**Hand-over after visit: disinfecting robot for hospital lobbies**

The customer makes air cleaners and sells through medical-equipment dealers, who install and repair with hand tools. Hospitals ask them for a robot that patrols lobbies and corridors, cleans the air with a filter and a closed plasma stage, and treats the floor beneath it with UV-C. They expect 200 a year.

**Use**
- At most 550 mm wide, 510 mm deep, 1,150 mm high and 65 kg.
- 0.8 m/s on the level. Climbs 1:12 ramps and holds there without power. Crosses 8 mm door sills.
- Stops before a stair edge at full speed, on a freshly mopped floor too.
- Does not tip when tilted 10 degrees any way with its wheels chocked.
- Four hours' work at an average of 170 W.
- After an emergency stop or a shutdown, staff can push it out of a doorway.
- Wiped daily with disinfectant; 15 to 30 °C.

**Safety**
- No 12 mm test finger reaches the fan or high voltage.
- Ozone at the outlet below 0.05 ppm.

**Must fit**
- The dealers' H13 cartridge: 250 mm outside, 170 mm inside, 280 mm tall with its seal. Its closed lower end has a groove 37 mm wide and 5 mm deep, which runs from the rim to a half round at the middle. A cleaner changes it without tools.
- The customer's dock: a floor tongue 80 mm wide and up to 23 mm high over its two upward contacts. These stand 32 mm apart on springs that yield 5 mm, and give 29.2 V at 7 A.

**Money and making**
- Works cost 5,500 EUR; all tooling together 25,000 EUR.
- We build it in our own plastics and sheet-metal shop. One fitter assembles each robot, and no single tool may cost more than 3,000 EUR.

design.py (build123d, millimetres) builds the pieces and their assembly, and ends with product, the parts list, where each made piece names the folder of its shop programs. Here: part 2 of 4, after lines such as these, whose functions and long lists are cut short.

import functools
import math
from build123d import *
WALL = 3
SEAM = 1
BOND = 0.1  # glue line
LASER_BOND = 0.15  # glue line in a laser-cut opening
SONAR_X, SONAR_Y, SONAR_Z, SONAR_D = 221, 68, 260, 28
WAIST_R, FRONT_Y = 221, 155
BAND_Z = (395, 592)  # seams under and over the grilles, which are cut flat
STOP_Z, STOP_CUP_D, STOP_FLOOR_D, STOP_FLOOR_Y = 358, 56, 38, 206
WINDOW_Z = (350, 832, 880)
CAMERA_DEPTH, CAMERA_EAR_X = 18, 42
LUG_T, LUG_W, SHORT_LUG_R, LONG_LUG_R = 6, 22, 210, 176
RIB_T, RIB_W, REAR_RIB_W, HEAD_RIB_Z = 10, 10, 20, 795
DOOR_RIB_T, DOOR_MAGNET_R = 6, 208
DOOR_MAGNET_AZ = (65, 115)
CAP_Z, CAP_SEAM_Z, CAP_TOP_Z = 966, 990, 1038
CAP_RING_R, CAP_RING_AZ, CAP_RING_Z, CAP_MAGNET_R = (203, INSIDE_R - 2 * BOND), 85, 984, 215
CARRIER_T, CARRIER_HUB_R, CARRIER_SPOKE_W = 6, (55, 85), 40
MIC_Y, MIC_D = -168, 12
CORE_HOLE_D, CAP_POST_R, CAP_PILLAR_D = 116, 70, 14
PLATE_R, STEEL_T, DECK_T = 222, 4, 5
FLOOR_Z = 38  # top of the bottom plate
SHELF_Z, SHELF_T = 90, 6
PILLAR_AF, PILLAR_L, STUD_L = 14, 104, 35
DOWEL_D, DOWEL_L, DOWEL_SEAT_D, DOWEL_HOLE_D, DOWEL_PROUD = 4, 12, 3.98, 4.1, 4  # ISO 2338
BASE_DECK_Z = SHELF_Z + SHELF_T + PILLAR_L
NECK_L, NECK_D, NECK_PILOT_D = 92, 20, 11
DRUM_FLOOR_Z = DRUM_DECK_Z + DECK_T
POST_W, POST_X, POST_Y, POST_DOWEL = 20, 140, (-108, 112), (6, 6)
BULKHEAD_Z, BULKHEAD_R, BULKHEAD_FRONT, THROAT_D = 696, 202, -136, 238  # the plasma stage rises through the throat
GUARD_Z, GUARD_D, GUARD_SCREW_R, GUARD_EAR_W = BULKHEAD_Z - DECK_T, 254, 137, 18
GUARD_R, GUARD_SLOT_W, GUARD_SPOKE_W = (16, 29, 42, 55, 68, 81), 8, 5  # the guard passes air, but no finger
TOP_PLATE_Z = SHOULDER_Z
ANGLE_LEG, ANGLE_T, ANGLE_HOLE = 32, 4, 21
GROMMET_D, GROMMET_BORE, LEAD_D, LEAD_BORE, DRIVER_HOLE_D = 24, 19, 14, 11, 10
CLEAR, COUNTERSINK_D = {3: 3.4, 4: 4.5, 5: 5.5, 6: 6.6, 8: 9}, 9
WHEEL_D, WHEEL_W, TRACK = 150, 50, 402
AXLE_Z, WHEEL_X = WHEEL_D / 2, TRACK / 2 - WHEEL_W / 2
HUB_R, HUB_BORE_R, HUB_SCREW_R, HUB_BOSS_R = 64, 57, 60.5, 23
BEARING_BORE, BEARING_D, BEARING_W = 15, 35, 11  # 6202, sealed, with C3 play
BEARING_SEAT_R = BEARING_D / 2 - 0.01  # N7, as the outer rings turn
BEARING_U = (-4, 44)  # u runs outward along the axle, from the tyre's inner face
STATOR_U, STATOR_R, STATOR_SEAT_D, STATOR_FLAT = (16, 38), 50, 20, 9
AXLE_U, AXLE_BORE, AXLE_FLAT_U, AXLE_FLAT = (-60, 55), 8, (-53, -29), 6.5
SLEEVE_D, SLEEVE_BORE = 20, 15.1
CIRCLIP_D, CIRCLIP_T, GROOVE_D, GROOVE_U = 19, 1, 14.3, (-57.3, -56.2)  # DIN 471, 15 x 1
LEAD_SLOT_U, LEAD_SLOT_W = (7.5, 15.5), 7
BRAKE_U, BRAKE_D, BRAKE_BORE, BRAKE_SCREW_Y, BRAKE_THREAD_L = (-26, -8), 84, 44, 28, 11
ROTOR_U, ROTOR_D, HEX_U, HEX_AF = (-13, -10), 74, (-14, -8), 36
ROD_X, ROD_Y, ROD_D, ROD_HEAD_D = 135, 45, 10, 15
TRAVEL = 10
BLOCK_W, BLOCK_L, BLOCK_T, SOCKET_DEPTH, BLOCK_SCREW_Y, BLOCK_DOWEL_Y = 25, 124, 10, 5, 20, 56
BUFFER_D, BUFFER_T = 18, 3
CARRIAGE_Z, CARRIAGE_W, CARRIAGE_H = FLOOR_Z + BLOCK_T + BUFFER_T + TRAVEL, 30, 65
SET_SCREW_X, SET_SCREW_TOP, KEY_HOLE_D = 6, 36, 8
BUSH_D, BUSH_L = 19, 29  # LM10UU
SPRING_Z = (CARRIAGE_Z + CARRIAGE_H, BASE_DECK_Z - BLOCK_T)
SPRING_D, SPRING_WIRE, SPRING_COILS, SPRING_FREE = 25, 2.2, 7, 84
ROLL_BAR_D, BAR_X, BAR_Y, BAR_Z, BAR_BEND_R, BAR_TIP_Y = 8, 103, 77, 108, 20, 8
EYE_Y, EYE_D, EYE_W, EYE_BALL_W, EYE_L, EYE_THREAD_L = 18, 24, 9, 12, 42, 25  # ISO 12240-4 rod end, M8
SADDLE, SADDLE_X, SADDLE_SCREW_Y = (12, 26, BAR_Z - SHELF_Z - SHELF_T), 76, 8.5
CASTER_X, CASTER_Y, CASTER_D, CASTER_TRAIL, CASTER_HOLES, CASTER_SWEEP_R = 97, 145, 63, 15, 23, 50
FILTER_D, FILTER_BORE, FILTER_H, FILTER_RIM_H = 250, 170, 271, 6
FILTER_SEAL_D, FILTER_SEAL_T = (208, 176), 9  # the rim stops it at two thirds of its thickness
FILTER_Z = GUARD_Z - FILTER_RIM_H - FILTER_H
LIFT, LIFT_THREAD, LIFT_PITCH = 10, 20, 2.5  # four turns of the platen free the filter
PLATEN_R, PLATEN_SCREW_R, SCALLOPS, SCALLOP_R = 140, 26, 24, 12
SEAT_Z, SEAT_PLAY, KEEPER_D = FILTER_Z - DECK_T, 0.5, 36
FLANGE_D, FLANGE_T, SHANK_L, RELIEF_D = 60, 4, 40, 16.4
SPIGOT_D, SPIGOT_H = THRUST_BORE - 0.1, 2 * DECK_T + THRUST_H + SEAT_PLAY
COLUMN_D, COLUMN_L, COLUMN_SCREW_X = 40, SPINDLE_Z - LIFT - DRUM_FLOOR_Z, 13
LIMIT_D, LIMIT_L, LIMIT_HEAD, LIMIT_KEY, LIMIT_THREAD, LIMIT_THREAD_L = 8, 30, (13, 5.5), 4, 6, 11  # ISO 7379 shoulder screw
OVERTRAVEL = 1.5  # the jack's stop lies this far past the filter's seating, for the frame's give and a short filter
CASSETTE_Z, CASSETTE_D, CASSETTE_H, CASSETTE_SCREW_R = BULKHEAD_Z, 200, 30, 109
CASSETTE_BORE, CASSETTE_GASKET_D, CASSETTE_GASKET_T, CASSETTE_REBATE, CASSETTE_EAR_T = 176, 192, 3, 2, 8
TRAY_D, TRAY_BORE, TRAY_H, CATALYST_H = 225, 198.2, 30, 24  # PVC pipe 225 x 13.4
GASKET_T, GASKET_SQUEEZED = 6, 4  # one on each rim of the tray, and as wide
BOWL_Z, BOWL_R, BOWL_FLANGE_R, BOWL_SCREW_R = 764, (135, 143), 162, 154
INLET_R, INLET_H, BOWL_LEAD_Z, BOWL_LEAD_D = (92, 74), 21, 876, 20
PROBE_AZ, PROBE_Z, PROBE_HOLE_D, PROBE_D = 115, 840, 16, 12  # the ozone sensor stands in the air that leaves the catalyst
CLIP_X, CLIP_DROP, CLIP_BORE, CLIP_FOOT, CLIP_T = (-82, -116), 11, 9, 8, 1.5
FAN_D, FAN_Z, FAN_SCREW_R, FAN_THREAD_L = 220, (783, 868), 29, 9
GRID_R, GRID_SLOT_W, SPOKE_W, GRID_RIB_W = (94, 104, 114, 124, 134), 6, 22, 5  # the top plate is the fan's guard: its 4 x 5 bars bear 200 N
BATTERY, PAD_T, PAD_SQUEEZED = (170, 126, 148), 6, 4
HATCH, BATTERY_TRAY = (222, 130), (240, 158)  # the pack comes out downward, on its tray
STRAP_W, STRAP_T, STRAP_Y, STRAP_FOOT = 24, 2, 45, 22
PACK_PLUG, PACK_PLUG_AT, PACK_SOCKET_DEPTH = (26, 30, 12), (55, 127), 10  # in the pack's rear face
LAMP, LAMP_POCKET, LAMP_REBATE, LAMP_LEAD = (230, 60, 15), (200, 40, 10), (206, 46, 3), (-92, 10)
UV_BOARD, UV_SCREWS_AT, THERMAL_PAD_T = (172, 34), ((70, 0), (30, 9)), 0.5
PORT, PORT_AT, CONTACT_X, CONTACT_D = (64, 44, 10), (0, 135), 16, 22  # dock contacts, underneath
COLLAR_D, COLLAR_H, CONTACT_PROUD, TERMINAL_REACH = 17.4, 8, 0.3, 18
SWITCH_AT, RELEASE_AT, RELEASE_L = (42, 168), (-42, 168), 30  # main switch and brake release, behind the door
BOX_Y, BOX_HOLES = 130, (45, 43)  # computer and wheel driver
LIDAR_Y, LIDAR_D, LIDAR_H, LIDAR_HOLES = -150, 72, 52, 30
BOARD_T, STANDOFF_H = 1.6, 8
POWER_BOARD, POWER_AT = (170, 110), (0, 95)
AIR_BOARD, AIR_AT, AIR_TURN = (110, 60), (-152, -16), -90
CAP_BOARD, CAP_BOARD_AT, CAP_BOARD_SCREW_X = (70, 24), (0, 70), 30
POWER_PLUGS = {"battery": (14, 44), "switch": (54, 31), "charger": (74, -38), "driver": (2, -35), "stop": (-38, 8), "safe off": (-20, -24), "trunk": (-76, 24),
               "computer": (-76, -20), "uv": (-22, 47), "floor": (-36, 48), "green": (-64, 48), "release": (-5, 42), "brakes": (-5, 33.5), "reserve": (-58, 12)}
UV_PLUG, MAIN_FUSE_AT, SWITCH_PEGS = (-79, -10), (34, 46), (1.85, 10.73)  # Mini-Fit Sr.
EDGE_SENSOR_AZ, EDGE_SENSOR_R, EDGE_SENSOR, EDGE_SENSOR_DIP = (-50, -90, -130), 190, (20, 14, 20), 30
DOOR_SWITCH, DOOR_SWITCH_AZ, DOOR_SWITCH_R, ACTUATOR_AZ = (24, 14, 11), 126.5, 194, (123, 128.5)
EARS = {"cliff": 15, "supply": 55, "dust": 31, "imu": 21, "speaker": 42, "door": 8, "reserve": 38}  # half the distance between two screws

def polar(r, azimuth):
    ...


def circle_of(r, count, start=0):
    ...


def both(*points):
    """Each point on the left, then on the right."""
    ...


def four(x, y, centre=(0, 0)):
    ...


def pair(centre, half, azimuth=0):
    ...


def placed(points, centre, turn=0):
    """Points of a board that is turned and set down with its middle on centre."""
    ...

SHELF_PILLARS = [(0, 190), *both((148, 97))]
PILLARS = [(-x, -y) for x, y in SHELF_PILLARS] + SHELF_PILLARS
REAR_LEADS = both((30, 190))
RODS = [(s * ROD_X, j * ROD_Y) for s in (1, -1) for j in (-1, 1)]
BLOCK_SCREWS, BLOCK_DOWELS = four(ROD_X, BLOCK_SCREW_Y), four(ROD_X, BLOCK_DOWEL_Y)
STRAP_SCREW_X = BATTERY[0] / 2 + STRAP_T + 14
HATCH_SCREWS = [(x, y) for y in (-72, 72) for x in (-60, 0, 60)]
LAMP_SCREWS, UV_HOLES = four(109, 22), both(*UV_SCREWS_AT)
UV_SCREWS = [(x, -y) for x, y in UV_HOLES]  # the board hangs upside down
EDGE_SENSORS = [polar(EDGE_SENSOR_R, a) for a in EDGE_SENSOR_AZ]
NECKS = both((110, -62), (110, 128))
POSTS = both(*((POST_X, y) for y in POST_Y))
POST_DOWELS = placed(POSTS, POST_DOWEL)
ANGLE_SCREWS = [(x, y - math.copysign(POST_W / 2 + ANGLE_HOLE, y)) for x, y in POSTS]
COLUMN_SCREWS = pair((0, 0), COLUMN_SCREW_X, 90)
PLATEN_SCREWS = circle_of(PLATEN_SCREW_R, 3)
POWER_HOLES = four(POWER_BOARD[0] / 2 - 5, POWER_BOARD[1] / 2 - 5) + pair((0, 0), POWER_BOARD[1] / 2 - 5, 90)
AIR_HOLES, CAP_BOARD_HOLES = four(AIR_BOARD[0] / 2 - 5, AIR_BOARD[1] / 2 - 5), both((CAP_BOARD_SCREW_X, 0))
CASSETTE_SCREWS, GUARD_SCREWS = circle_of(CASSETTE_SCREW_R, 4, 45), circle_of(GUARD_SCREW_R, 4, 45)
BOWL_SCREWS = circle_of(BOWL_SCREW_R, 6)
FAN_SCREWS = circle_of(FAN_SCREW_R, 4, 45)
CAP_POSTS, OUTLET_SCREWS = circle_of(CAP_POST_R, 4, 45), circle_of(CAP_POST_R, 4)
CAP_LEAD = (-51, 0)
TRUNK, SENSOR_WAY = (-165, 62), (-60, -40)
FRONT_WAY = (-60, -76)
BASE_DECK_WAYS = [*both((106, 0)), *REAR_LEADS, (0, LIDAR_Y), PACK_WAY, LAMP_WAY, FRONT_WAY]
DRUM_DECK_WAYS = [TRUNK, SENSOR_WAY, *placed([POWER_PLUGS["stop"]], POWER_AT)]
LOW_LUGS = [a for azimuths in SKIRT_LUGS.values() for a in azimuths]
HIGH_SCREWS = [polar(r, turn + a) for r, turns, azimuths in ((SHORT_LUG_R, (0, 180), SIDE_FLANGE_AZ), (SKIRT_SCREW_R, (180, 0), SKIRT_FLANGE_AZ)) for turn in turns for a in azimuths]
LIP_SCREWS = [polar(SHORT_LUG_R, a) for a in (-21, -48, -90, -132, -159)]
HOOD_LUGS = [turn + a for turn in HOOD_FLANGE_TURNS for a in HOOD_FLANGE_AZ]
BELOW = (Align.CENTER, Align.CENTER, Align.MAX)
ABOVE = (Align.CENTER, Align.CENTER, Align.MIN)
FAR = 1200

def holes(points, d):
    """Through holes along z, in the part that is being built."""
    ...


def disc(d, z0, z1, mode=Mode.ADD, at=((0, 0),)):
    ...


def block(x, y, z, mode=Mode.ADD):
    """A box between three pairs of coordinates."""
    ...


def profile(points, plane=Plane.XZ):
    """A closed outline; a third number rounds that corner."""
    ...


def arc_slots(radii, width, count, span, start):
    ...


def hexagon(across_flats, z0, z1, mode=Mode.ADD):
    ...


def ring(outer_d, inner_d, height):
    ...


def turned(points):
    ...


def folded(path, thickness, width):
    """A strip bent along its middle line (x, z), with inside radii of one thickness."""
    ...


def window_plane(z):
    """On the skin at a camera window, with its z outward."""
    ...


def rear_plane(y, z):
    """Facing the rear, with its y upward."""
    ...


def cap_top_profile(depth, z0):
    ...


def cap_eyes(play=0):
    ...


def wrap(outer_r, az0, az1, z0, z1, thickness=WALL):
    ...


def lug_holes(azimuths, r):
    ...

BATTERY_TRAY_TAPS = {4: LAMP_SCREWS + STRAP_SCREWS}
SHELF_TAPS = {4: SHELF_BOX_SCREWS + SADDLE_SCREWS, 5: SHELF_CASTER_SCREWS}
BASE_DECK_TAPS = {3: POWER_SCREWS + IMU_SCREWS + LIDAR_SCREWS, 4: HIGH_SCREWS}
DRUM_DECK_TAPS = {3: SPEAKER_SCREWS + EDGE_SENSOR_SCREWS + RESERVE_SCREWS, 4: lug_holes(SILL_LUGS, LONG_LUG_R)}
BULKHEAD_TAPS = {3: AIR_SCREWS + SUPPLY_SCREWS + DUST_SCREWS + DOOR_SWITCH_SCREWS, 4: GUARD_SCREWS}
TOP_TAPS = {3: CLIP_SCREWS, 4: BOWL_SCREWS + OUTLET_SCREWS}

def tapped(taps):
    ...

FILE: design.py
def make_battery_tray():
    with BuildPart() as part:
        with BuildSketch():
            RectangleRounded(*BATTERY_TRAY, 12)
        extrude(amount=STEEL_T)
        holes(HATCH_SCREWS, CLEAR[4])
        holes([LAMP_LEAD], LEAD_D)
        tapped(BATTERY_TRAY_TAPS)
    return part.part


def make_caster_shelf():
    """Carries two casters, and the computer or the wheel driver."""
    edge = BATTERY[1] / 2 + 1  # keeps the battery in place
    with BuildPart() as part:
        half = [(112, 81, 6), (162, 81, 6), (162, 112, 10), (132, 178, 10), (34, 202, 10)]
        extrude(profile([(100, edge), *half, *((-p[0], *p[1:]) for p in reversed(half)), (-100, edge)], Plane.XY), SHELF_T)
        holes(SHELF_PILLARS, CLEAR[6])
        holes(REAR_LEADS, LEAD_D)
        tapped(SHELF_TAPS)
    return part.part


def make_base_deck():
    with BuildPart() as part:
        disc(2 * PLATE_R, 0, DECK_T)
        holes(PILLARS + BLOCK_SCREWS, CLEAR[6])
        holes(RODS, 11)
        holes(NECKS, CLEAR[8])
        holes(BLOCK_DOWELS, DOWEL_HOLE_D)
        holes(BASE_DECK_WAYS, GROMMET_D)
        tapped(BASE_DECK_TAPS)
    return part.part


def make_drum_deck():
    with BuildPart() as part:
        disc(2 * PLATE_R, 0, DECK_T)
        holes(POSTS + COLUMN_SCREWS, CLEAR[6])
        holes(NECKS, NECK_PILOT_D + 0.4)
        holes(POST_DOWELS, DOWEL_HOLE_D)
        holes(LIP_SCREWS, CLEAR[4])
        holes(HIGH_SCREWS, DRIVER_HOLE_D)
        holes(EDGE_SENSORS, LEAD_D)
        holes([SWITCH_AT, RELEASE_AT], 22.3)
        holes(DRUM_DECK_WAYS, GROMMET_D)
        tapped(DRUM_DECK_TAPS)
    return part.part


def make_bulkhead():
    with BuildPart() as part:
        disc(2 * BULKHEAD_R, 0, DECK_T)
        block((-FAR, FAR), (-FAR, BULKHEAD_FRONT), (0, DECK_T), Mode.SUBTRACT)
        with Locations(*POSTS):
            Box(POST_W + 2, POST_W + 2, FAR, mode=Mode.SUBTRACT)
        holes([(0, 0)], THROAT_D)
        holes(ANGLE_SCREWS, CLEAR[4])
        holes([TRUNK], GROMMET_D)
        tapped(BULKHEAD_TAPS)
    return part.part


def make_guard_plate():
    """Carries the plasma stage, and is the face that the filter seals on. Its four screws draw the stage straight up against the fan bowl."""
    with BuildPart() as part:
        with BuildSketch():
            Circle(GUARD_D / 2)
            for turn in (45, 135):
                SlotCenterToCenter(2 * GUARD_SCREW_R, GUARD_EAR_W, rotation=turn)
        extrude(amount=DECK_T)
        for r in GUARD_R:
            span = 120 - math.degrees((GUARD_SLOT_W + GUARD_SPOKE_W) / r)
            extrude(arc_slots([r], GUARD_SLOT_W, 3, span, 90), DECK_T, dir=(0, 0, 1), mode=Mode.SUBTRACT)
        holes(GUARD_SCREWS + CASSETTE_SCREWS, CLEAR[4])
        with Locations(*GUARD_SCREWS, *CASSETTE_SCREWS):
            Cone(COUNTERSINK_D / 2, 0, COUNTERSINK_D / 2, align=ABOVE, mode=Mode.SUBTRACT)  # flush, as the filter slides under them
    return part.part


def make_top_plate():
    with BuildPart() as part:
        disc(2 * PLATE_R, 0, DECK_T)
        for r in GRID_R:
            az0, az1 = math.degrees((SPOKE_W + GRID_SLOT_W) / 2 / r), 45 - math.degrees((GRID_RIB_W + GRID_SLOT_W) / 2 / r)
            for side in (1, -1):
                extrude(arc_slots([r], GRID_SLOT_W, 4, az1 - az0, side * (az0 + az1) / 2), DECK_T, dir=(0, 0, 1), mode=Mode.SUBTRACT)
        holes(POSTS + CAP_POSTS, CLEAR[6])
        holes(FAN_SCREWS + lug_holes(HOOD_LUGS, LONG_LUG_R), CLEAR[4])
        holes([CAP_LEAD], LEAD_D)
        tapped(TOP_TAPS)
    return part.part


def pillar(d, length, tap, depth, pilot=0):
    """A round bar, tapped at both ends; pilot is the diameter of a spigot on top."""
    top = length + (DECK_T - 1 if pilot else 0)
    with BuildPart() as part:
        disc(d, 0, length)
        chamfer(part.edges().filter_by(GeomType.CIRCLE), 0.5)
        if pilot:
            disc(pilot, length, top)
            chamfer(part.edges().filter_by(GeomType.CIRCLE).sort_by(Axis.Z)[-1], 0.5)
        disc(tap, 0, depth, Mode.SUBTRACT)
        disc(tap, top - depth, top, Mode.SUBTRACT)
    return part.part


TAP_DEPTH = {3: 10, 4: 11, 5: 15, 6: 20, 8: 22}


PILLAR_CORNER_R, PILLAR_FACE_R = PILLAR_AF / math.sqrt(3), PILLAR_AF / 2 - 0.5


def hexagon_pillar(length):
    """Hexagon bar, chamfered and tapped M6 at both ends."""
    r, cut = PILLAR_CORNER_R + 0.5, PILLAR_CORNER_R + 0.5 - PILLAR_FACE_R
    with BuildPart() as part:
        hexagon(PILLAR_AF, 0, length)
        revolve(profile([(0, 0), (PILLAR_FACE_R, 0), (r, cut), (r, length - cut), (PILLAR_FACE_R, length), (0, length)]), Axis.Z, mode=Mode.INTERSECT)
        disc(6, 0, TAP_DEPTH[6], Mode.SUBTRACT)
        disc(6, length - TAP_DEPTH[6], length, Mode.SUBTRACT)
    return part.part


def make_pillar():
    return hexagon_pillar(PILLAR_L)


CAP_PILLAR_L = CAP_RING_Z - TOP_PLATE_Z - DECK_T


def make_cap_pillar():
    return pillar(CAP_PILLAR_D, CAP_PILLAR_L, 6, TAP_DEPTH[6])


def make_neck_spacer():
    return pillar(NECK_D, NECK_L, 8, TAP_DEPTH[8], NECK_PILOT_D)


def make_shelf_spacer():
    """A stud in its top pilots the shelf, and takes the pillar."""
    return hexagon_pillar(SHELF_Z - FLOOR_Z)


POST_L, POST_CROSS_Z = TOP_PLATE_Z - DRUM_FLOOR_Z, BULKHEAD_Z - ANGLE_HOLE - DRUM_FLOOR_Z


def make_post():
    with BuildPart() as part:
        with BuildSketch():
            RectangleRounded(POST_W, POST_W, 1)
        extrude(amount=POST_L)
        disc(6, 0, TAP_DEPTH[6], Mode.SUBTRACT)
        disc(6, POST_L - TAP_DEPTH[6], POST_L, Mode.SUBTRACT)
        disc(DOWEL_SEAT_D, 0, DOWEL_L, Mode.SUBTRACT, [POST_DOWEL])
        with Locations(Plane.XZ * Pos(0, POST_CROSS_Z)):
            Cylinder(CLEAR[4] / 2, POST_W, mode=Mode.SUBTRACT)
    return part.part


ANGLE_PATH = [(ANGLE_LEG, -ANGLE_T / 2), (ANGLE_T / 2, -ANGLE_T / 2), (ANGLE_T / 2, -ANGLE_LEG)]
STRAP_X, STRAP_TOP = (BATTERY[0] + STRAP_T) / 2 + 1, BATTERY[2] + 2 * PAD_SQUEEZED + STRAP_T / 2
STRAP_PATH = [(-STRAP_X - STRAP_FOOT, STRAP_T / 2), (-STRAP_X, STRAP_T / 2), (-STRAP_X, STRAP_TOP), (STRAP_X, STRAP_TOP), (STRAP_X, STRAP_T / 2), (STRAP_X + STRAP_FOOT, STRAP_T / 2)]


def make_bulkhead_angle():
    with BuildPart() as part:
        add(folded(ANGLE_PATH, ANGLE_T, POST_W))
        holes([(ANGLE_HOLE, 0)], 4)
        with Locations(Plane.YZ * Pos(0, -ANGLE_HOLE)):
            Cylinder(4 / 2, 4 * ANGLE_T, mode=Mode.SUBTRACT)
    return part.part


def make_battery_strap():
    with BuildPart() as part:
        add(folded(STRAP_PATH, STRAP_T, STRAP_W))
        holes(both((STRAP_SCREW_X, 0)), CLEAR[4])
    return part.part


def make_battery_pad():
    with BuildPart() as part:
        with BuildSketch():
            RectangleRounded(BATTERY[0] - 10, STRAP_W, 3)
        extrude(amount=PAD_T)
    return part.part


# Hub wheel, along z from the tyre's inner face; the flats face +y

INNER_SEAT, OUTER_SEAT = BEARING_U[0] + BEARING_W, BEARING_U[1] + BEARING_W
COVER_T, LIP_R, COVER_PILOT_R = 4, 14, HUB_BORE_R - 0.05  # the lips touch the outer rings only
HUB_INSIDE = [(HUB_BORE_R + 0.5, COVER_T), (HUB_BORE_R, COVER_T + 0.5), (HUB_BORE_R, STATOR_U[1] + 1), (HUB_BORE_R - 4, STATOR_U[1] + 1),
              (HUB_BORE_R - 4, BEARING_U[1]), (BEARING_SEAT_R + 0.5, BEARING_U[1]), (BEARING_SEAT_R, BEARING_U[1] + 0.5),
              (BEARING_SEAT_R, OUTER_SEAT), (LIP_R, OUTER_SEAT), (LIP_R, OUTER_SEAT + 2)]
HUB_BACK = [(HUB_BOSS_R, OUTER_SEAT + 2), (HUB_BOSS_R + 8, WHEEL_W - 1), (HUB_R - 1, WHEEL_W - 1), (HUB_R, WHEEL_W - 2)]
COVER_INSIDE = [(BEARING_SEAT_R + 0.5, INNER_SEAT), (BEARING_SEAT_R, INNER_SEAT - 0.5), (BEARING_SEAT_R, BEARING_U[0]), (LIP_R, BEARING_U[0]), (LIP_R, HEX_U[0])]
COVER_BACK = [(HUB_BOSS_R - 2.5, HEX_U[0]), (HUB_BOSS_R - 2, HEX_U[0] + 0.5), (HUB_BOSS_R - 2, BEARING_U[0] - 2), (HUB_BOSS_R + 4, 0), (HUB_R - 0.5, 0)]
COVER_SPIGOT = [(HUB_R - 0.5, COVER_T), (COVER_PILOT_R, COVER_T), (COVER_PILOT_R, INNER_SEAT - 0.5), (COVER_PILOT_R - 0.5, INNER_SEAT)]
HUB_SCREWS = circle_of(HUB_SCREW_R, 6)
COLLAR_R, COLLAR_END = 12, STATOR_U[1] + 4
AXLE_R, AXLE_SLIP_R, STATOR_SEAT_R = BEARING_BORE / 2 + 0.003, BEARING_BORE / 2 - 0.015, STATOR_SEAT_D / 2 + 0.02  # k5, f7, s6
AXLE_INBOARD = [(AXLE_SLIP_R - 0.5, AXLE_U[0]), (AXLE_SLIP_R, AXLE_U[0] + 0.5), (AXLE_SLIP_R, BEARING_U[0] - 2), (AXLE_R, BEARING_U[0] - 1), (AXLE_R, INNER_SEAT),
                (STATOR_SEAT_R - 0.5, INNER_SEAT), (STATOR_SEAT_R, INNER_SEAT + 0.5), (STATOR_SEAT_R, STATOR_U[1]), (COLLAR_R, STATOR_U[1])]
AXLE_OUTBOARD = [(COLLAR_R, COLLAR_END), (STATOR_SEAT_D / 2, COLLAR_END), (STATOR_SEAT_D / 2, BEARING_U[1]), (AXLE_R, BEARING_U[1]), (AXLE_R, AXLE_U[1] - 0.5), (AXLE_R - 0.5, AXLE_U[1])]


def make_wheel_hub():
    with BuildPart() as part:
        revolve(profile([*HUB_INSIDE, *HUB_BACK, (HUB_R, COVER_T)]), Axis.Z)
        disc(3, COVER_T, COVER_T + TAP_DEPTH[3], Mode.SUBTRACT, HUB_SCREWS)
    return part.part


def make_hub_cover():
    with BuildPart() as part:
        revolve(profile([*COVER_INSIDE, *COVER_BACK, *COVER_SPIGOT]), Axis.Z)
        with BuildSketch(Plane.XY.offset(HEX_U[0])):
            Circle(HUB_BOSS_R)
            RegularPolygon(HEX_AF / 2, 6, major_radius=False, mode=Mode.SUBTRACT)
        extrude(amount=HEX_U[1] - HEX_U[0], mode=Mode.SUBTRACT)  # the hexagon drives the brake's rotor
        holes(HUB_SCREWS, CLEAR[3])
    return part.part


def make_axle():
    with BuildPart() as part:
        revolve(profile([(0, AXLE_U[0]), *AXLE_INBOARD, *AXLE_OUTBOARD, (0, AXLE_U[1])]), Axis.Z)
        block((-20, 20), (AXLE_FLAT, 20), AXLE_FLAT_U, Mode.SUBTRACT)  # for the set screws
        block((-20, 20), (STATOR_FLAT, 20), (INNER_SEAT, STATOR_U[1] - 1), Mode.SUBTRACT)  # keys the stator
        add(Pos(0, 0, GROOVE_U[0]) * ring(BEARING_BORE + 1, GROOVE_D, GROOVE_U[1] - GROOVE_U[0]), mode=Mode.SUBTRACT)
        disc(AXLE_BORE, AXLE_U[0], LEAD_SLOT_U[1], Mode.SUBTRACT)
        with Locations((0, 0, AXLE_U[0])):
            Cone((AXLE_BORE + 1) / 2, 0, (AXLE_BORE + 1) / 2 * math.sqrt(3), align=ABOVE, mode=Mode.SUBTRACT)
        with BuildSketch(Plane.XZ), Locations((0, sum(LEAD_SLOT_U) / 2)):
            RectangleRounded(LEAD_SLOT_W, LEAD_SLOT_U[1] - LEAD_SLOT_U[0], 2.5)
        extrude(amount=-20, mode=Mode.SUBTRACT)  # the lead's jacket is potted in the bore, and only its cores turn up through this deburred slot
    return part.part


SLEEVE_L = BEARING_U[0] - BRAKE_U[0]


def make_axle_sleeve():
    """The axle's shoulder: it stands between the inner bearing and the carriage, and a circlip behind the carriage stops the other way."""
    with BuildPart() as part:
        add(ring(SLEEVE_D, SLEEVE_BORE, SLEEVE_L))
        chamfer(part.edges().filter_by(GeomType.CIRCLE), 0.3)
    return part.part


def make_circlip():
    with BuildPart() as part:
        add(ring(CIRCLIP_D, GROOVE_D, CIRCLIP_T))
        block((-1, 1), (0, CIRCLIP_D), (0, CIRCLIP_T), Mode.SUBTRACT)
    return part.part


BRAKE_SCREWS = pair((0, 0), BRAKE_SCREW_Y)


def make_brake_magnet():
    with BuildPart() as part:
        disc(BRAKE_D, *BRAKE_U)
        disc(ROTOR_D + 2, ROTOR_U[0] - 0.1, ROTOR_U[1] + 0.1, Mode.SUBTRACT)
        holes([(0, 0)], BRAKE_BORE)
        disc(5, BRAKE_U[0], BRAKE_U[0] + BRAKE_THREAD_L, Mode.SUBTRACT, BRAKE_SCREWS)
    return part.part


def make_brake_rotor():
    with BuildPart() as part:
        disc(ROTOR_D, *ROTOR_U)
        hexagon(HEX_AF + 0.2, *ROTOR_U, Mode.SUBTRACT)
    return part.part


def make_tyre():
    r = WHEEL_D / 2
    return turned([(HUB_R + 0.02, 0), (r, 0, 7), (r, WHEEL_W, 7), (HUB_R + 0.02, WHEEL_W)])


def make_motor_stator():
    with BuildPart() as part:
        with BuildSketch(Plane.XY.offset(STATOR_U[0])):
            Circle(STATOR_R)
            with PolarLocations(STATOR_R, 18, 10):
                Rectangle(8, 2, mode=Mode.SUBTRACT)
        extrude(amount=STATOR_U[1] - STATOR_U[0])
        with BuildSketch(Plane.XY.offset(STATOR_U[0] - 4)), PolarLocations(37, 18):
            Rectangle(16, 9)
        extrude(amount=STATOR_U[1] - STATOR_U[0] + 8)  # windings
        holes([(0, 0)], STATOR_SEAT_D)
        block((-5, 5), (STATOR_FLAT + 0.03, 11), (STATOR_U[0], STATOR_U[1] - 2))
    return part.part


def make_magnet_ring():
    with BuildPart() as part:
        with BuildSketch(Plane.XY.offset(STATOR_U[0] - 1)):
            Circle(HUB_BORE_R - 0.02)
            Circle(STATOR_R + 0.6, mode=Mode.SUBTRACT)
            with PolarLocations(STATOR_R + 1.5, 20):
                Rectangle(4, 2, mode=Mode.SUBTRACT)
        extrude(amount=STATOR_U[1] - STATOR_U[0] + 2)
    return part.part


def make_encoder_head():
    with BuildPart() as part:
        disc(54, 9.5, 11)
        holes([(0, 0)], 32)
        disc(5, 11, STATOR_U[0], at=circle_of(22, 3, 30))
    return part.part


def make_encoder_ring():
    return ring(52, 40, 1.5)


def make_bearing_inner():
    return ring(21.4, BEARING_BORE, BEARING_W)


def make_bearing_outer():
    return ring(BEARING_D, 21.5, BEARING_W)


# Suspension

AXLE_IN_CARRIAGE = AXLE_Z - CARRIAGE_Z
ROD_Z = (FLOOR_Z + BLOCK_T - SOCKET_DEPTH, SPRING_Z[0] + TRAVEL + BUFFER_T, SPRING_Z[1], SPRING_Z[1] + SOCKET_DEPTH - 0.5)
ROD_R = ROD_D / 2 - 0.005  # g6
ROD_LOWER = [(ROD_R - 0.5, ROD_Z[0]), (ROD_R, ROD_Z[0] + 0.5), (ROD_R, ROD_Z[1]), (ROD_HEAD_D / 2, ROD_Z[1])]
ROD_UPPER = [(ROD_HEAD_D / 2, ROD_Z[2]), (ROD_R, ROD_Z[2]), (ROD_R, ROD_Z[3] - 0.5), (ROD_R - 0.5, ROD_Z[3])]
SOCKET_D, BUSH_SEAT_D = ROD_D + 0.05, BUSH_D + 0.03


def make_carriage():
    with BuildPart() as part:
        Box(CARRIAGE_W, BLOCK_L, CARRIAGE_H, align=ABOVE)
        holes(pair((0, 0), ROD_Y, 90), BUSH_SEAT_D)
        disc(6, AXLE_IN_CARRIAGE, SET_SCREW_TOP, Mode.SUBTRACT, pair((0, 0), SET_SCREW_X))
        disc(KEY_HOLE_D, SET_SCREW_TOP, CARRIAGE_H, Mode.SUBTRACT, pair((0, 0), SET_SCREW_X))
        with Locations(Plane.YZ * Pos(0, AXLE_IN_CARRIAGE)):
            Cylinder(BEARING_BORE / 2, CARRIAGE_W, mode=Mode.SUBTRACT)
            with Locations(*BRAKE_SCREWS):
                Cylinder(CLEAR[5] / 2, CARRIAGE_W, mode=Mode.SUBTRACT)
        with Locations(Plane.YZ * Pos(EYE_Y, BAR_Z - CARRIAGE_Z)):
            Cylinder(8 / 2, CARRIAGE_W, mode=Mode.SUBTRACT)  # M8, for the rod end
    return part.part


def make_rod_block():
    with BuildPart() as part:
        Box(BLOCK_W, BLOCK_L, BLOCK_T, align=ABOVE)
        disc(SOCKET_D, BLOCK_T - SOCKET_DEPTH, BLOCK_T, Mode.SUBTRACT, pair((0, 0), ROD_Y, 90))
        holes(pair((0, 0), ROD_Y, 90), CLEAR[5])
        holes(pair((0, 0), BLOCK_SCREW_Y, 90), 6)
        holes(pair((0, 0), BLOCK_DOWEL_Y, 90), DOWEL_SEAT_D)
    return part.part


def make_guide_rod():
    with BuildPart() as part:
        revolve(profile([(0, ROD_Z[0]), *ROD_LOWER, *ROD_UPPER, (0, ROD_Z[3])]), Axis.Z)
        disc(5, ROD_Z[0], ROD_Z[0] + TAP_DEPTH[5], Mode.SUBTRACT)
        disc(5, ROD_Z[3] - TAP_DEPTH[5], ROD_Z[3], Mode.SUBTRACT)
    return part.part


def make_guide_bush():
    return ring(BUSH_D - 0.01, ROD_D + 0.04, BUSH_L)


def make_buffer():
    return ring(BUFFER_D, ROD_D - 0.4, BUFFER_T)


def make_roll_bar():
    """A torsion spring. Its back turns in two saddles, and each leg slides in a rod end on a carriage."""
    with BuildPart() as part:
        with BuildLine() as path:
            FilletPolyline((BAR_X, BAR_TIP_Y), (BAR_X, BAR_Y), (-BAR_X, BAR_Y), (-BAR_X, BAR_TIP_Y), radius=BAR_BEND_R)
        with BuildSketch(Plane((BAR_X, BAR_TIP_Y, 0), z_dir=(0, 1, 0))):
            Circle(ROLL_BAR_D / 2)
        sweep(path=path.line)
        chamfer(part.edges().filter_by(GeomType.CIRCLE).group_by(Axis.Y)[0], 0.5)
    return part.part


def make_bar_saddle():
    """Half of a bearing for the roll bar."""
    with BuildPart() as part:
        Box(*SADDLE, align=BELOW)
        with Locations(Plane.YZ):
            Cylinder(ROLL_BAR_D / 2 + 0.1, SADDLE[0], mode=Mode.SUBTRACT)
        holes(pair((0, 0), SADDLE_SCREW_Y, 90), CLEAR[4])
    return part.part


def make_rod_end():
    with BuildPart() as part:
        disc(8, -EYE_L, 0)
        with Locations(Plane.XZ):
            Cylinder(EYE_D / 2, EYE_W)
            Cylinder(ROLL_BAR_D / 2 + 2, EYE_BALL_W)
            Cylinder(ROLL_BAR_D / 2 + 0.02, EYE_BALL_W, mode=Mode.SUBTRACT)
    return part.part


def make_suspension_spring():
    return ring(SPRING_D, SPRING_D - 2 * SPRING_WIRE, SPRING_Z[1] - SPRING_Z[0])


# Caster, about its swivel axis on the shelf's underside

CASTER_AXLE = (0, CASTER_TRAIL, CASTER_D / 2 - SHELF_Z)


def make_caster_plate():
    with BuildPart() as part:
        with BuildSketch():
            RectangleRounded(60, 60, 6)
        extrude(amount=-4)
        disc(40, -10, -4)
        holes(four(CASTER_HOLES, CASTER_HOLES), CLEAR[5])
    return part.part


def make_caster_fork():
    _, y, z = CASTER_AXLE
    with BuildPart() as part:
        extrude(profile([(-15, -17), (y - 7, z - 9, 5), (y + 9, z - 9, 6), (y + 9, z + 12), (15, -17)], Plane.YZ), 15.5, both=True)
        block((-13, 13), (-50, 50), (-100, -20), Mode.SUBTRACT)
        disc(44, -20, -10)
        with Locations(Plane.YZ * Pos(y, z)):
            Cylinder(4, 34)
    return part.part


def make_caster_wheel():
    r = CASTER_D / 2
    side = [(4.05, 12.7), (9, 12.7), (11, 8), (r - 9, 8), (r - 7, 12), (r, 12, 6)]
    return turned([(p[0], -p[1], *p[2:]) for p in side] + side[::-1])


# Air path


COLUMN_BORE = SHANK_L + 8
RECESS_D, RECESS_DEPTH = LIMIT_HEAD[0] + 1, COLUMN_L + LIFT + OVERTRAVEL - SHANK_L - LIMIT_L
RELIEF_W = 2 * LIFT_PITCH
SPINDLE_SHANK = [(LIFT_THREAD / 2 - 2, -SHANK_L), (LIFT_THREAD / 2, 2 - SHANK_L), (LIFT_THREAD / 2, -RELIEF_W)]
SPINDLE_HEAD = [(FLANGE_D / 2, FLANGE_T), (SPIGOT_D / 2, FLANGE_T), (SPIGOT_D / 2, FLANGE_T + SPIGOT_H - 0.5), (SPIGOT_D / 2 - 0.5, FLANGE_T + SPIGOT_H)]


def make_lift_column():
    """The limit screw's head rises in its recess, whose roof stops the jack before a hand can crush the filter or bend the frame."""
    with BuildPart() as part:
        disc(COLUMN_D, 0, COLUMN_L)
        chamfer(part.edges().filter_by(GeomType.CIRCLE), 0.5)
        disc(LIFT_THREAD, COLUMN_L - COLUMN_BORE, COLUMN_L, Mode.SUBTRACT)
        disc(RECESS_D, 0, RECESS_DEPTH, Mode.SUBTRACT)
        holes([(0, 0)], CLEAR[LIMIT_D])
        disc(6, 0, TAP_DEPTH[6], Mode.SUBTRACT, COLUMN_SCREWS)
    return part.part


def make_lift_spindle():
    """Its spigot centres the platen, the thrust bearing and the filter's seat."""
    relief = [(RELIEF_D / 2, -RELIEF_W), (RELIEF_D / 2, 0), (FLANGE_D / 2, 0)]
    with BuildPart() as part:
        revolve(profile([(0, -SHANK_L), *SPINDLE_SHANK, *relief, *SPINDLE_HEAD, (0, FLANGE_T + SPIGOT_H)]), Axis.Z)
        holes(PLATEN_SCREWS, 4)
        disc(4, FLANGE_T + SPIGOT_H - TAP_DEPTH[4], FLANGE_T + SPIGOT_H, Mode.SUBTRACT)
        disc(LIMIT_THREAD, -SHANK_L, TAP_DEPTH[LIMIT_THREAD] - SHANK_L, Mode.SUBTRACT)
    return part.part


def make_limit_screw():
    """Its shoulder is tightened on the spindle's tip, with thread lock."""
    head_d, head_h = LIMIT_HEAD
    with BuildPart() as part:
        disc(LIMIT_THREAD, -LIMIT_THREAD_L, 0)
        disc(LIMIT_D, 0, LIMIT_L)
        disc(head_d, LIMIT_L, LIMIT_L + head_h)
        hexagon(LIMIT_KEY, LIMIT_L + head_h / 2, LIMIT_L + head_h, Mode.SUBTRACT)
    return part.part

def make_lift_platen():
    """Turned by its rim, through the door, it raises the filter against the guard plate: 580 N on the seal ask 9 N at the rim."""
    with BuildPart() as part:
        with BuildSketch():
            Circle(PLATEN_R)
            with PolarLocations(PLATEN_R + SCALLOP_R / 2, SCALLOPS):
                Circle(SCALLOP_R, mode=Mode.SUBTRACT)
        extrude(amount=DECK_T)
        holes([(0, 0)], SPIGOT_D + 0.5)
        holes(PLATEN_SCREWS, CLEAR[4])
    return part.part


def make_filter_seat():
    """It rides on the thrust bearing, so that the filter and its seal stand still while the platen turns."""
    return ring(FILTER_D, SPIGOT_D + 0.3, DECK_T)


def make_seat_keeper():
    """Keeps the seat on the spigot, and centres the filter."""
    with BuildPart() as part:
        add(ring(KEEPER_D, CLEAR[4], STEEL_T))
        with Locations((0, 0, STEEL_T)):
            Cone(0, COUNTERSINK_D / 2, COUNTERSINK_D / 2, align=BELOW, mode=Mode.SUBTRACT)
    return part.part


def make_hepa_filter():
    r, cap, pleats = FILTER_D / 2, 10, 60
    with BuildPart() as part:
        disc(FILTER_D, FILTER_H - cap, FILTER_H + FILTER_RIM_H)
        disc(FILTER_D - 20, FILTER_H, FILTER_H + FILTER_RIM_H, Mode.SUBTRACT)
        holes([(0, 0)], FILTER_BORE)
        disc(FILTER_D, 0, cap)
        with BuildSketch():
            SlotCenterPoint((0, -r / 2), (0, 0), KEEPER_D + 1)
        extrude(amount=STEEL_T + 1, mode=Mode.SUBTRACT)  # the end of this groove stops it on the keeper
        with BuildSketch(Plane.XY.offset(cap)):
            Polygon(*(polar(r - 7 - 20 * (k % 2), k * 180 / pleats) for k in range(2 * pleats)), align=None)
            Circle(FILTER_BORE / 2 + 5, mode=Mode.SUBTRACT)
        extrude(amount=FILTER_H - 2 * cap)
    return part.part


def make_prefilter_sleeve():
    return ring(FILTER_D - 2, FILTER_D - 14, FILTER_H - 20)


def make_filter_seal():
    return ring(*FILTER_SEAL_D, FILTER_SEAL_T)


def make_plasma_cassette():
    """With guard plate and catalyst tray it drops into the filter's bay, and draws out through the door."""
    with BuildPart() as part:
        disc(CASSETTE_D, 0, CASSETTE_H)
        disc(TRAY_D, CASSETTE_H - 5, CASSETTE_H)
        disc(TRAY_BORE - 1, CASSETTE_H, CASSETTE_H + GASKET_SQUEEZED + TRAY_H - CATALYST_H - 1)
        with BuildSketch(), PolarLocations(CASSETTE_SCREW_R - 6, 4, 45):
            SlotOverall(28, 16)
        extrude(amount=CASSETTE_EAR_T)
        holes([(0, 0)], CASSETTE_BORE)
        disc(CASSETTE_GASKET_D + 1, 0, CASSETTE_REBATE, Mode.SUBTRACT)
        holes(CASSETTE_SCREWS, 4)
        for y in range(-66, 67, 22):  # ceramic barrier tubes
            with Locations(Plane.YZ * Pos(y, CASSETTE_H / 2)):
                Cylinder(5, 2 * math.sqrt((CASSETTE_BORE / 2 + 6) ** 2 - y * y))
    return part.part


def make_cassette_gasket():
    return ring(CASSETTE_GASKET_D, CASSETTE_BORE, CASSETTE_GASKET_T)


def make_catalyst_tray():
    return ring(TRAY_D, TRAY_BORE, TRAY_H)


def make_ozone_catalyst():
    r = TRAY_BORE / 2 - BOND
    with BuildPart() as part:
        with BuildSketch():
            Circle(r)
            with Locations(*(p for p in HexLocations(12, 9, 9).local_locations if p.position.length < r - 16)):
                RegularPolygon(11, 6, major_radius=False, mode=Mode.SUBTRACT)
        extrude(amount=CATALYST_H)
    return part.part


def make_tray_gasket():
    return ring(TRAY_D, TRAY_BORE, GASKET_T)


def bowl_profile(depth, flange_r):
    """The fan bowl's skin on the outside (depth 0) or on the air side, closed over the top."""
    wall = math.atan2(BOWL_R[1] - BOWL_R[0], TOP_PLATE_Z - BOWL_Z)
    cone = math.atan2(INLET_R[0] - INLET_R[1], INLET_H)
    z0, z1, throat = BOWL_Z + depth, TOP_PLATE_Z - WALL + depth, BOWL_Z + INLET_H + 6
    wall_r = lambda z: BOWL_R[0] + (z - BOWL_Z) * math.tan(wall) - depth / math.cos(wall)
    cone_r = lambda z: INLET_R[0] - (z - BOWL_Z) * math.tan(cone) + depth / math.cos(cone)
    return profile([(0, throat + depth), (cone_r(throat + depth), throat + depth, 4 + depth), (cone_r(z0), z0, 12 - depth), (wall_r(z0), z0, 14 - depth),
                    (wall_r(z1), z1, 1.5 + depth), (flange_r, z1), (flange_r, z1 + 10), (0, z1 + 10)])


def bowl_wall(azimuth, z):
    """On the air side of the bowl's wall, with its z outward."""
    r = BOWL_R[0] + (BOWL_R[1] - BOWL_R[0]) * (z - BOWL_Z) / (TOP_PLATE_Z - BOWL_Z) - WALL - 0.4
    return Plane((*polar(r, azimuth), z), x_dir=(*polar(1, azimuth + 90), 0), z_dir=(*polar(1, azimuth), 0))


BOWL_HOLES = ((bowl_wall(180, BOWL_LEAD_Z), BOWL_LEAD_D), (bowl_wall(PROBE_AZ, PROBE_Z), PROBE_HOLE_D))


def make_fan_bowl():
    """Inlet cone and housing: it turns the impeller's flow up to the outlet."""
    with BuildPart() as part:
        revolve(bowl_profile(0, BOWL_FLANGE_R), Axis.Z)
        revolve(bowl_profile(WALL, BOWL_FLANGE_R + 1), Axis.Z, mode=Mode.SUBTRACT)
        holes([(0, 0)], 2 * INLET_R[1])
        holes(BOWL_SCREWS, CLEAR[4])
        for plane, d in BOWL_HOLES:
            with Locations(plane):
                Cylinder(d / 2, 16, mode=Mode.SUBTRACT)
    return part.part


def make_fan_motor():
    with BuildPart() as part:
        disc(84, FAN_Z[1] + 4, TOP_PLATE_Z)
        disc(62, FAN_Z[1] - 40, FAN_Z[1] + 4)
        disc(4, TOP_PLATE_Z - FAN_THREAD_L, TOP_PLATE_Z, Mode.SUBTRACT, FAN_SCREWS)
    return part.part


def make_fan_impeller():
    r, eye, (z0, z1) = FAN_D / 2, INLET_R[1] + 9, FAN_Z
    with BuildPart() as part:
        with BuildSketch(Plane.XY.offset(z0 + 12)), PolarLocations(0, 7):
            SlotArc(Edge.make_three_point_arc(polar(62, 0), polar(88, -25), polar(r - 3, -52)), 2.5)
        extrude(amount=z1 - z0 - 13)  # backward-curved blades: it turns counter-clockwise, seen from above
        revolve(profile([(eye, z0), (r, z0), (r, z0 + 21), (eye + 8, z0 + 14)]), Axis.Z, mode=Mode.SUBTRACT)
        revolve(profile([(eye, z0), (eye + 2, z0), (eye + 9, z0 + 13), (r, z0 + 20), (r, z0 + 22), (eye + 7, z0 + 15), (eye, z0 + 4)]), Axis.Z)
        disc(FAN_D, z1 - 2.5, z1)
        disc(76, z1 - 46, z1)  # the motor's outer rotor
        disc(63, z1 - 40, z1, Mode.SUBTRACT)
    return part.part


# Floor lamp and dock contacts, hanging from z = 0

LAMP_CEILING = LAMP_POCKET[2] - LAMP[2]
LAMP_HEAD_Z = -LAMP[2] + 7


def make_uv_baffle():
    """Heat sink and baffle of the floor lamp."""
    with BuildPart() as part:
        Box(*LAMP, align=BELOW)
        for length, width, depth in (LAMP_POCKET, LAMP_REBATE):
            with BuildSketch(Plane.XY.offset(-LAMP[2])):
                RectangleRounded(length, width, 6)
            extrude(amount=depth, mode=Mode.SUBTRACT)
        holes(LAMP_SCREWS, CLEAR[4])
        disc(8, -LAMP[2], LAMP_HEAD_Z, Mode.SUBTRACT, LAMP_SCREWS)
        holes(UV_SCREWS, 3)
        holes([LAMP_LEAD], LEAD_D)
    return part.part


def make_thermal_pad():
    """Filled silicone, 3 W/mK: it takes the board's heat to the baffle, and insulates its copper."""
    with BuildPart() as part:
        with BuildSketch():
            RectangleRounded(*UV_BOARD, 3)
        extrude(amount=THERMAL_PAD_T)
        holes(UV_HOLES, CLEAR[3])
    return part.part


def make_quartz_window():
    with BuildPart() as part:
        with BuildSketch():
            RectangleRounded(LAMP_REBATE[0] - 2, LAMP_REBATE[1] - 2, 5)
        extrude(amount=-2)
    return part.part


def make_contact_block():
    with BuildPart() as part:
        with BuildSketch():
            RectangleRounded(*PORT[:2], 8)
        extrude(amount=-PORT[2])
        disc(COLLAR_D, 0, COLLAR_H, at=both((CONTACT_X, 0)))  # they line the plate's holes, and keep the terminals 4 mm over the steel
        chamfer(part.edges().group_by(Axis.Z)[-1], 0.5)
        holes(both((CONTACT_X, 0)), 10.4)
        holes(pair((0, 0), 16, 90), CLEAR[3])
    return part.part


CONTACT_TOP, CONTACT_THREAD = COLLAR_H + CONTACT_PROUD, 10
CONTACT_OUTLINE = [(CONTACT_D / 2 - 1.5, -PORT[2] - 4), (CONTACT_D / 2, -PORT[2] - 2.5), (CONTACT_D / 2, -PORT[2]), (5, -PORT[2]), (5, CONTACT_TOP - 0.3), (4.7, CONTACT_TOP)]


def make_charging_contact():
    """The shank stands proud of the block, so that the terminal is clamped on brass."""
    with BuildPart() as part:
        revolve(profile([(0, -PORT[2] - 4), *CONTACT_OUTLINE, (0, CONTACT_TOP)]), Axis.Z)
        disc(4, CONTACT_TOP - CONTACT_THREAD, CONTACT_TOP, Mode.SUBTRACT)
    return part.part


def make_ring_terminal():
    with BuildPart() as part:
        disc(10, 0, 1)
        block((-2.5, 2.5), (0, 10), (0, 1))
        with BuildSketch(Plane.XZ.offset(-8)), Locations((0, 2.9)):
            Circle(2.75)
        extrude(amount=8 - TERMINAL_REACH)
        holes([(0, 0)], 4.3)
    return part.part


# Circuit boards, bare


def board(size, screws):
    with BuildPart() as part:
        with BuildSketch():
            RectangleRounded(*size, 3)
        extrude(amount=BOARD_T)
        holes(screws, 3.2)
    return part.part


def make_power_board():
    with BuildPart() as part:
        add(board(POWER_BOARD, POWER_HOLES))
        holes([MAIN_FUSE_AT], 2.4)  # the fuse holder's peg
        holes(placed(pair((SWITCH_PEGS[0], 0), SWITCH_PEGS[1], 90), POWER_PLUGS["switch"]), 3)
    return part.part


def make_air_board():
    return board(AIR_BOARD, AIR_HOLES)


def make_cap_board():
    return board(CAP_BOARD, CAP_BOARD_HOLES)


def make_uv_board():
    return board(UV_BOARD, UV_HOLES)




def eared_box(size, ear, screw=3):
    """A unit on z = 0 with a fixing ear at each end of its x."""
    with BuildPart() as part:
        with BuildSketch():
            RectangleRounded(*size[:2], 2)
        extrude(amount=size[2])
        with BuildSketch():
            SlotCenterToCenter(2 * ear, 8)
        extrude(amount=3)
        holes(both((ear, 0)), CLEAR[screw])
    return part.part


def finned_box(height):
    with BuildPart() as part:
        block((-70, 70), (-36, 36), (2, height))
        Box(110, 2 * BOX_HOLES[1] + 11, 2, align=ABOVE)
        with Locations((0, 0, height)), GridLocations(10, 0, 13, 1):
            Box(3, 72, 10, align=ABOVE)
        holes(four(*BOX_HOLES), CLEAR[4])
    return part.part


PACK_SOCKET = Pos(PACK_PLUG_AT[0], BATTERY[1] / 2 - PACK_SOCKET_DEPTH, PACK_PLUG_AT[1])


def make_battery():
    with BuildPart() as part:
        Box(*BATTERY, align=ABOVE)
        fillet(part.edges().filter_by(Axis.Z), 5)
        with Locations(PACK_SOCKET):
            Box(PACK_PLUG[0] + 0.1, PACK_PLUG[1], PACK_PLUG[2] + 0.1, align=(Align.CENTER, Align.MIN, Align.CENTER), mode=Mode.SUBTRACT)
    return part.part


def make_pack_plug():
    with BuildPart() as part:
        Box(*PACK_PLUG, align=(Align.CENTER, Align.MIN, Align.CENTER))
        chamfer(part.faces().sort_by(Axis.Y)[0].edges(), 0.8)
    return part.part


def make_edge_sensor():
    """It hangs upside down, and looks out of its slanted face."""
    _, depth, height = EDGE_SENSOR
    with BuildPart() as part:
        add(eared_box(EDGE_SENSOR, EARS["cliff"]))
        extrude(profile([(depth / 2, height - 12), (depth / 2, height), (depth / 2 - 12 * math.tan(math.radians(EDGE_SENSOR_DIP)), height)], Plane.YZ), FAR, both=True, mode=Mode.SUBTRACT)
    return part.part


def make_ozone_sensor():
    return turned([(0, -12), (PROBE_D / 2 + 0.1, -12, 1), (PROBE_D / 2 + 0.1, WALL + 2.8), (10, WALL + 2.8), (10, 26, 2), (0, 26)])


def make_lead_clip():
    """Its foot lies on z = 0, and the leads pass along x."""
    with BuildPart() as part:
        block((-CLIP_FOOT - 4, 2.5), (-4, 4), (-CLIP_T, 0))
        block((-2.5, 2.5), (-2, 2), (-CLIP_DROP, 0))
        with Locations(Plane.YZ * Pos(0, -CLIP_DROP)):
            Cylinder(CLIP_BORE / 2 + CLIP_T, 5)
            Cylinder(CLIP_BORE / 2, 5, mode=Mode.SUBTRACT)
        holes([(-CLIP_FOOT, 0)], CLEAR[3])
    return part.part


def make_lidar():
    with BuildPart() as part:
        with BuildSketch():
            RectangleRounded(2 * LIDAR_HOLES + 12, 2 * LIDAR_HOLES + 12, 6)
        extrude(amount=3)
        r = LIDAR_D / 2
        revolve(profile([(0, 0), (r, 0), (r, 18), (r - 3, 20), (r - 6, LIDAR_H, 5), (0, LIDAR_H)]), Axis.Z)
        holes(four(LIDAR_HOLES, LIDAR_HOLES), CLEAR[3])
    return part.part


def make_depth_camera():
    """Looks along +z from its flange."""
    with BuildPart() as part:
        Box(94, 20, 3, align=BELOW)
        Box(72, 16, 10, align=ABOVE)
        disc(9, 10, 11.5, at=[(-24, 0), (0, 0), (24, 0)])
        holes(both((CAMERA_EAR_X, 0)), CLEAR[3])
    return part.part


def make_stop_button():
    return turned([(0, -36), (10, -36), (10, -14), (11, -14), (11, 0), (14.5, 0), (14.5, 5), (10, 5), (10, 9), (16.5, 9), (16.5, 17, 2.5), (11, 17), (0, 15.5)])


def make_main_switch():
    return turned([(0, -40), (10, -40), (10, -14), (11, -14), (11, 0), (14, 0), (14, 3), (9, 3), (9, 9, 2), (0, 9)])


def make_release_switch():
    with BuildPart() as part:
        add(turned([(0, -RELEASE_L), (10, -RELEASE_L), (10, -14), (11, -14), (11, 0), (14, 0), (14, 3), (11, 3), (11, 8), (0, 8)]))
        block((-3, 3), (-10, 10), (8, 22))
    return part.part


def make_panel_nut():
    with BuildPart() as part:
        with BuildSketch():
            RegularPolygon(13.5, 6, major_radius=False)
        extrude(amount=-5)
        holes([(0, 0)], 22)
    return part.part


def make_sonar():
    return turned([(0, -24), (SONAR_D / 2 - BOND, -24), (SONAR_D / 2 - BOND, 0, 1), (10, 0), (8, -2), (0, -2)])


def make_cap_sensor():
    with BuildPart() as part:
        extrude(cap_eyes(BOND).faces().sort_by(Axis.Y)[-1], FAR)
        revolve(cap_top_profile(0.2, CAP_SEAM_Z), Axis.Z, mode=Mode.INTERSECT)
        block((-FAR, FAR), (-FAR, FAR), (0, CAP_SEAM_Z + SEAM), Mode.SUBTRACT)
    return part.part


def make_microphone():
    return turned([(0, 0), (MIC_D / 2 - BOND, 0), (MIC_D / 2 - BOND, WALL), (9, WALL), (9, WALL + 4), (0, WALL + 4)])


def make_door_switch():
    with BuildPart() as part:
        Box(*DOOR_SWITCH, align=ABOVE)
        holes(both((EARS["door"], 0)), CLEAR[3])
    return part.part


def make_door_actuator():
    return wrap(WAIST_R - WALL - BOND, *ACTUATOR_AZ, 0, DOOR_SWITCH[2], 12)


def make_speaker():
    with BuildPart() as part:
        add(eared_box((70, 50, 26), EARS["speaker"]))
        with Locations((0, 0, 26)):
            Cone(8, 21, 7, align=BELOW, mode=Mode.SUBTRACT)
    return part.part


def grommet(hole, bore, thickness):
    r = hole / 2
    return turned([(bore / 2, -2), (r, -2), (r + 0.8, 0), (r, 0), (r, thickness), (r + 2.5, thickness), (r + 2.5, thickness + 2), (bore / 2, thickness + 2)])


def cable_bush(length):
    r, bore = LEAD_D / 2 - LASER_BOND, LEAD_BORE / 2
    return turned([(bore, -length), (r - 0.5, -length), (r, 1 - length), (r, 0), (r + 1.5, 0), (r + 1.5, 1.5), (bore, 1.5)])


def make_dowel():
    return turned([(0, 0), (DOWEL_D / 2 - 0.4, 0), (DOWEL_D / 2, 0.4), (DOWEL_D / 2, DOWEL_L - 0.4), (DOWEL_D / 2 - 0.4, DOWEL_L), (0, DOWEL_L)])


def make_insert():
    with BuildPart() as part:
        disc(5, -LUG_T, 0)
        holes([(0, 0)], 4)
    return part.part


def standoff(height):
    with BuildPart() as part:
        hexagon(5.5, 0, height)
        disc(3, -5, 0)
        disc(3, height - 6, height, Mode.SUBTRACT)
    return part.part


SOCKET_HEADS = {3: (5.5, 3, 2.5), 4: (7, 4, 3), 5: (8.5, 5, 4), 6: (10, 6, 5), 8: (13, 8, 6)}  # ISO 4762: diameter, height, key
BUTTON_HEADS = {3: (5.7, 1.65, 2), 4: (7.6, 2.2, 2.5), 5: (9.5, 2.75, 3), 6: (10.5, 3.3, 4)}  # ISO 7380


@functools.cache
def screw(name):
    standard, size = name.split()
    d, length = (float(v) for v in size.lstrip("M").split("x"))
    across, height, key = {"ISO4762": SOCKET_HEADS, "ISO7380": BUTTON_HEADS, "ISO4026": {6: (6, 0, 3)}, "ISO10642": {4: (8.96, 0, 2.5)}, "TAPPING": {2.9: (5.5, 2.4, 2)}}[standard][d]
    with BuildPart() as part:
        disc(d, -length, 0)
        if standard == "ISO7380":
            revolve(profile([(0, 0), (across / 2, 0), (across / 2, height / 4), (key * 0.7, height), (0, height)]), Axis.Z)
        elif standard == "ISO10642":
            revolve(profile([(0, 0), (across / 2, 0), (0, -across / 2)]), Axis.Z)
        elif height:
            disc(across, 0, height)
        with BuildSketch(Plane.XY.offset(height)):
            RegularPolygon(key / 2, 6, major_radius=False)
        extrude(amount=-0.55 * (height or d), mode=Mode.SUBTRACT)
    return part.part


# Places


def on(points, z):
    return [Pos(x, y, z) for x, y in points]


def beneath(points, z):
    return [Pos(x, y, z) * Rot(180, 0, 0) for x, y in points]


def round_about(azimuths, r, z):
    return [Rot(0, 0, a) * Pos(r, 0, z) for a in azimuths]


def copies(shape, *places):
    return [place * shape for group in places for place in group]


HERE = Location()
HALF_TURNS = [HERE, Rot(0, 0, 180)]  # left, right; or rear, front
WHEELS = [turn * Plane((WHEEL_X, 0, AXLE_Z), x_dir=(0, 1, 0), z_dir=(1, 0, 0)).location for turn in HALF_TURNS]
CAMERAS = [window_plane(z).offset(-CAMERA_DEPTH).location for z in WINDOW_Z]
STOP = rear_plane(STOP_FLOOR_Y, STOP_Z).location
OTHER_SIDE = [HERE, Rot(0, 180, 0)]  # left; and right, upside down
UNDERSIDE, SHELF_TOP, BASE_TOP, TOP_Z = FLOOR_Z - STEEL_T, SHELF_Z + SHELF_T, BASE_DECK_Z + DECK_T, TOP_PLATE_Z + DECK_T
LAMP_Z, BATTERY_Z = UNDERSIDE - STEEL_T, UNDERSIDE + PAD_SQUEEZED
BULKHEAD_TOP, KEEPER_Z = BULKHEAD_Z + DECK_T, FILTER_Z + SEAT_PLAY
POWER_Z, AIR_Z, UV_Z = BASE_TOP + STANDOFF_H, BULKHEAD_TOP + STANDOFF_H, LAMP_Z + LAMP_CEILING - THERMAL_PAD_T
TRAY_Z, PAN_FLOOR_Z = CASSETTE_Z + CASSETTE_H + GASKET_SQUEEZED, CAP_Z + WALL
RIB_Z = (BAND_Z[0] - RIB_T / 2, HEAD_RIB_Z - RIB_T / 2)
DOOR_MAGNETS = [polar(DOOR_MAGNET_R, a) for a in DOOR_MAGNET_AZ]
ANGLES = [Pos(x, y, BULKHEAD_Z) * Rot(0, 0, -math.copysign(90, y)) * Pos(POST_W / 2, 0) for x, y in POSTS]
SHORT_LUGS = round_about(LOW_LUGS, SHORT_LUG_R, FLOOR_Z)
CARRIER_TOP = CAP_RING_Z + CARRIER_T
CAP_BOARD_Z, TERMINAL_Z, CLIP_Z = CARRIER_TOP + STANDOFF_H, UNDERSIDE + CONTACT_TOP, TOP_PLATE_Z - CLIP_DROP
STRAPS = pair((0, 0), STRAP_Y, 90)
LEAD_HOLE, PROBE = (plane.location for plane, _ in BOWL_HOLES)


def cable(d, colour, *corners, body="chassis", first=None):
    """A cable along straight runs, bent at the corners to over three diameters; first: the body that carries its first two bends."""
    corners, through = [Vector(c) for c in corners], []
    ways = [(b - a).normalized() for a, b in zip(corners, corners[1:])]
    through.append((corners[0], ways[0]))
    for corner, into, out in zip(corners[1:], ways, ways[1:]):
        reach = 3.2 * d * math.tan(math.radians(into.get_angle(out)) / 2)
        through += [(corner - into * reach, into), (corner + out * reach, out)]
    through.append((corners[-1], ways[-1]))
    return {"d": d, "finish": f"{colour} rubber", "through": [[first if first and k < 5 else body, [round(v, 1) for v in p], [round(v, 3) for v in way]] for k, (p, way) in enumerate(through)]}


def twin(d, apart, *corners, second="black"):
    """A red lead and its return, side by side."""
    return [cable(d, colour, *(Vector(c) + Vector(apart) * s for c in corners)) for colour, s in (("red", 0.5), (second, -0.5))]


def socket(plugs, centre, z, turn=0):
    """The last two corners of a cable that comes down from a height into a board's socket."""
    return lambda name, height: [(*placed([plugs[name]], centre, turn)[0], h) for h in (height, z + BOARD_T + 1)]


def from_camera(k, x, length):
    return [tuple((CAMERAS[k] * Pos(x, 0, -3 - d)).position) for d in (0, length)]


def to_computer(side, way, height, y, z):
    """Down through a side grommet of the base deck, and forward into that end of the computer."""
    x = side * 106 + way[0]
    return [(x, way[1], height), (x, way[1], z + 44), (x, y, z + 44), (x, y, z), (side * 70, y, z)]


def through_front_way(dx, dy, top, middle, z):
    """Down through the sensors' grommets in both decks, and into the back of the computer."""
    x, y0, y1 = SENSOR_WAY[0] + dx, SENSOR_WAY[1] + dy, FRONT_WAY[1] + dy
    return [(x, y0, top), (x, y0, middle), (x, y1, middle), (x, y1, z), (x, 36 - BOX_Y, z)]


def past_battery(side, lane, y, *start):
    """Along the bottom plate, in one of three lanes between hatch and rod block, and up into the back of the computer."""
    x, front, end = side * (113.5 + 3 * lane), -74 + 3 * lane, side * (26 - 8 * lane)
    return cable(2.5, "grey", (*start[0], UNDERSIDE), *((*p, 46) for p in (*start, (x, y), (x, front))), (x, front, 102), (end, front, 102), (end, 36 - BOX_Y, 102))


def names(piece, *numbers):
    return [f"{piece}-{n}" for n in numbers]


def span(piece, first, last):
    return names(piece, *range(first, last + 1))
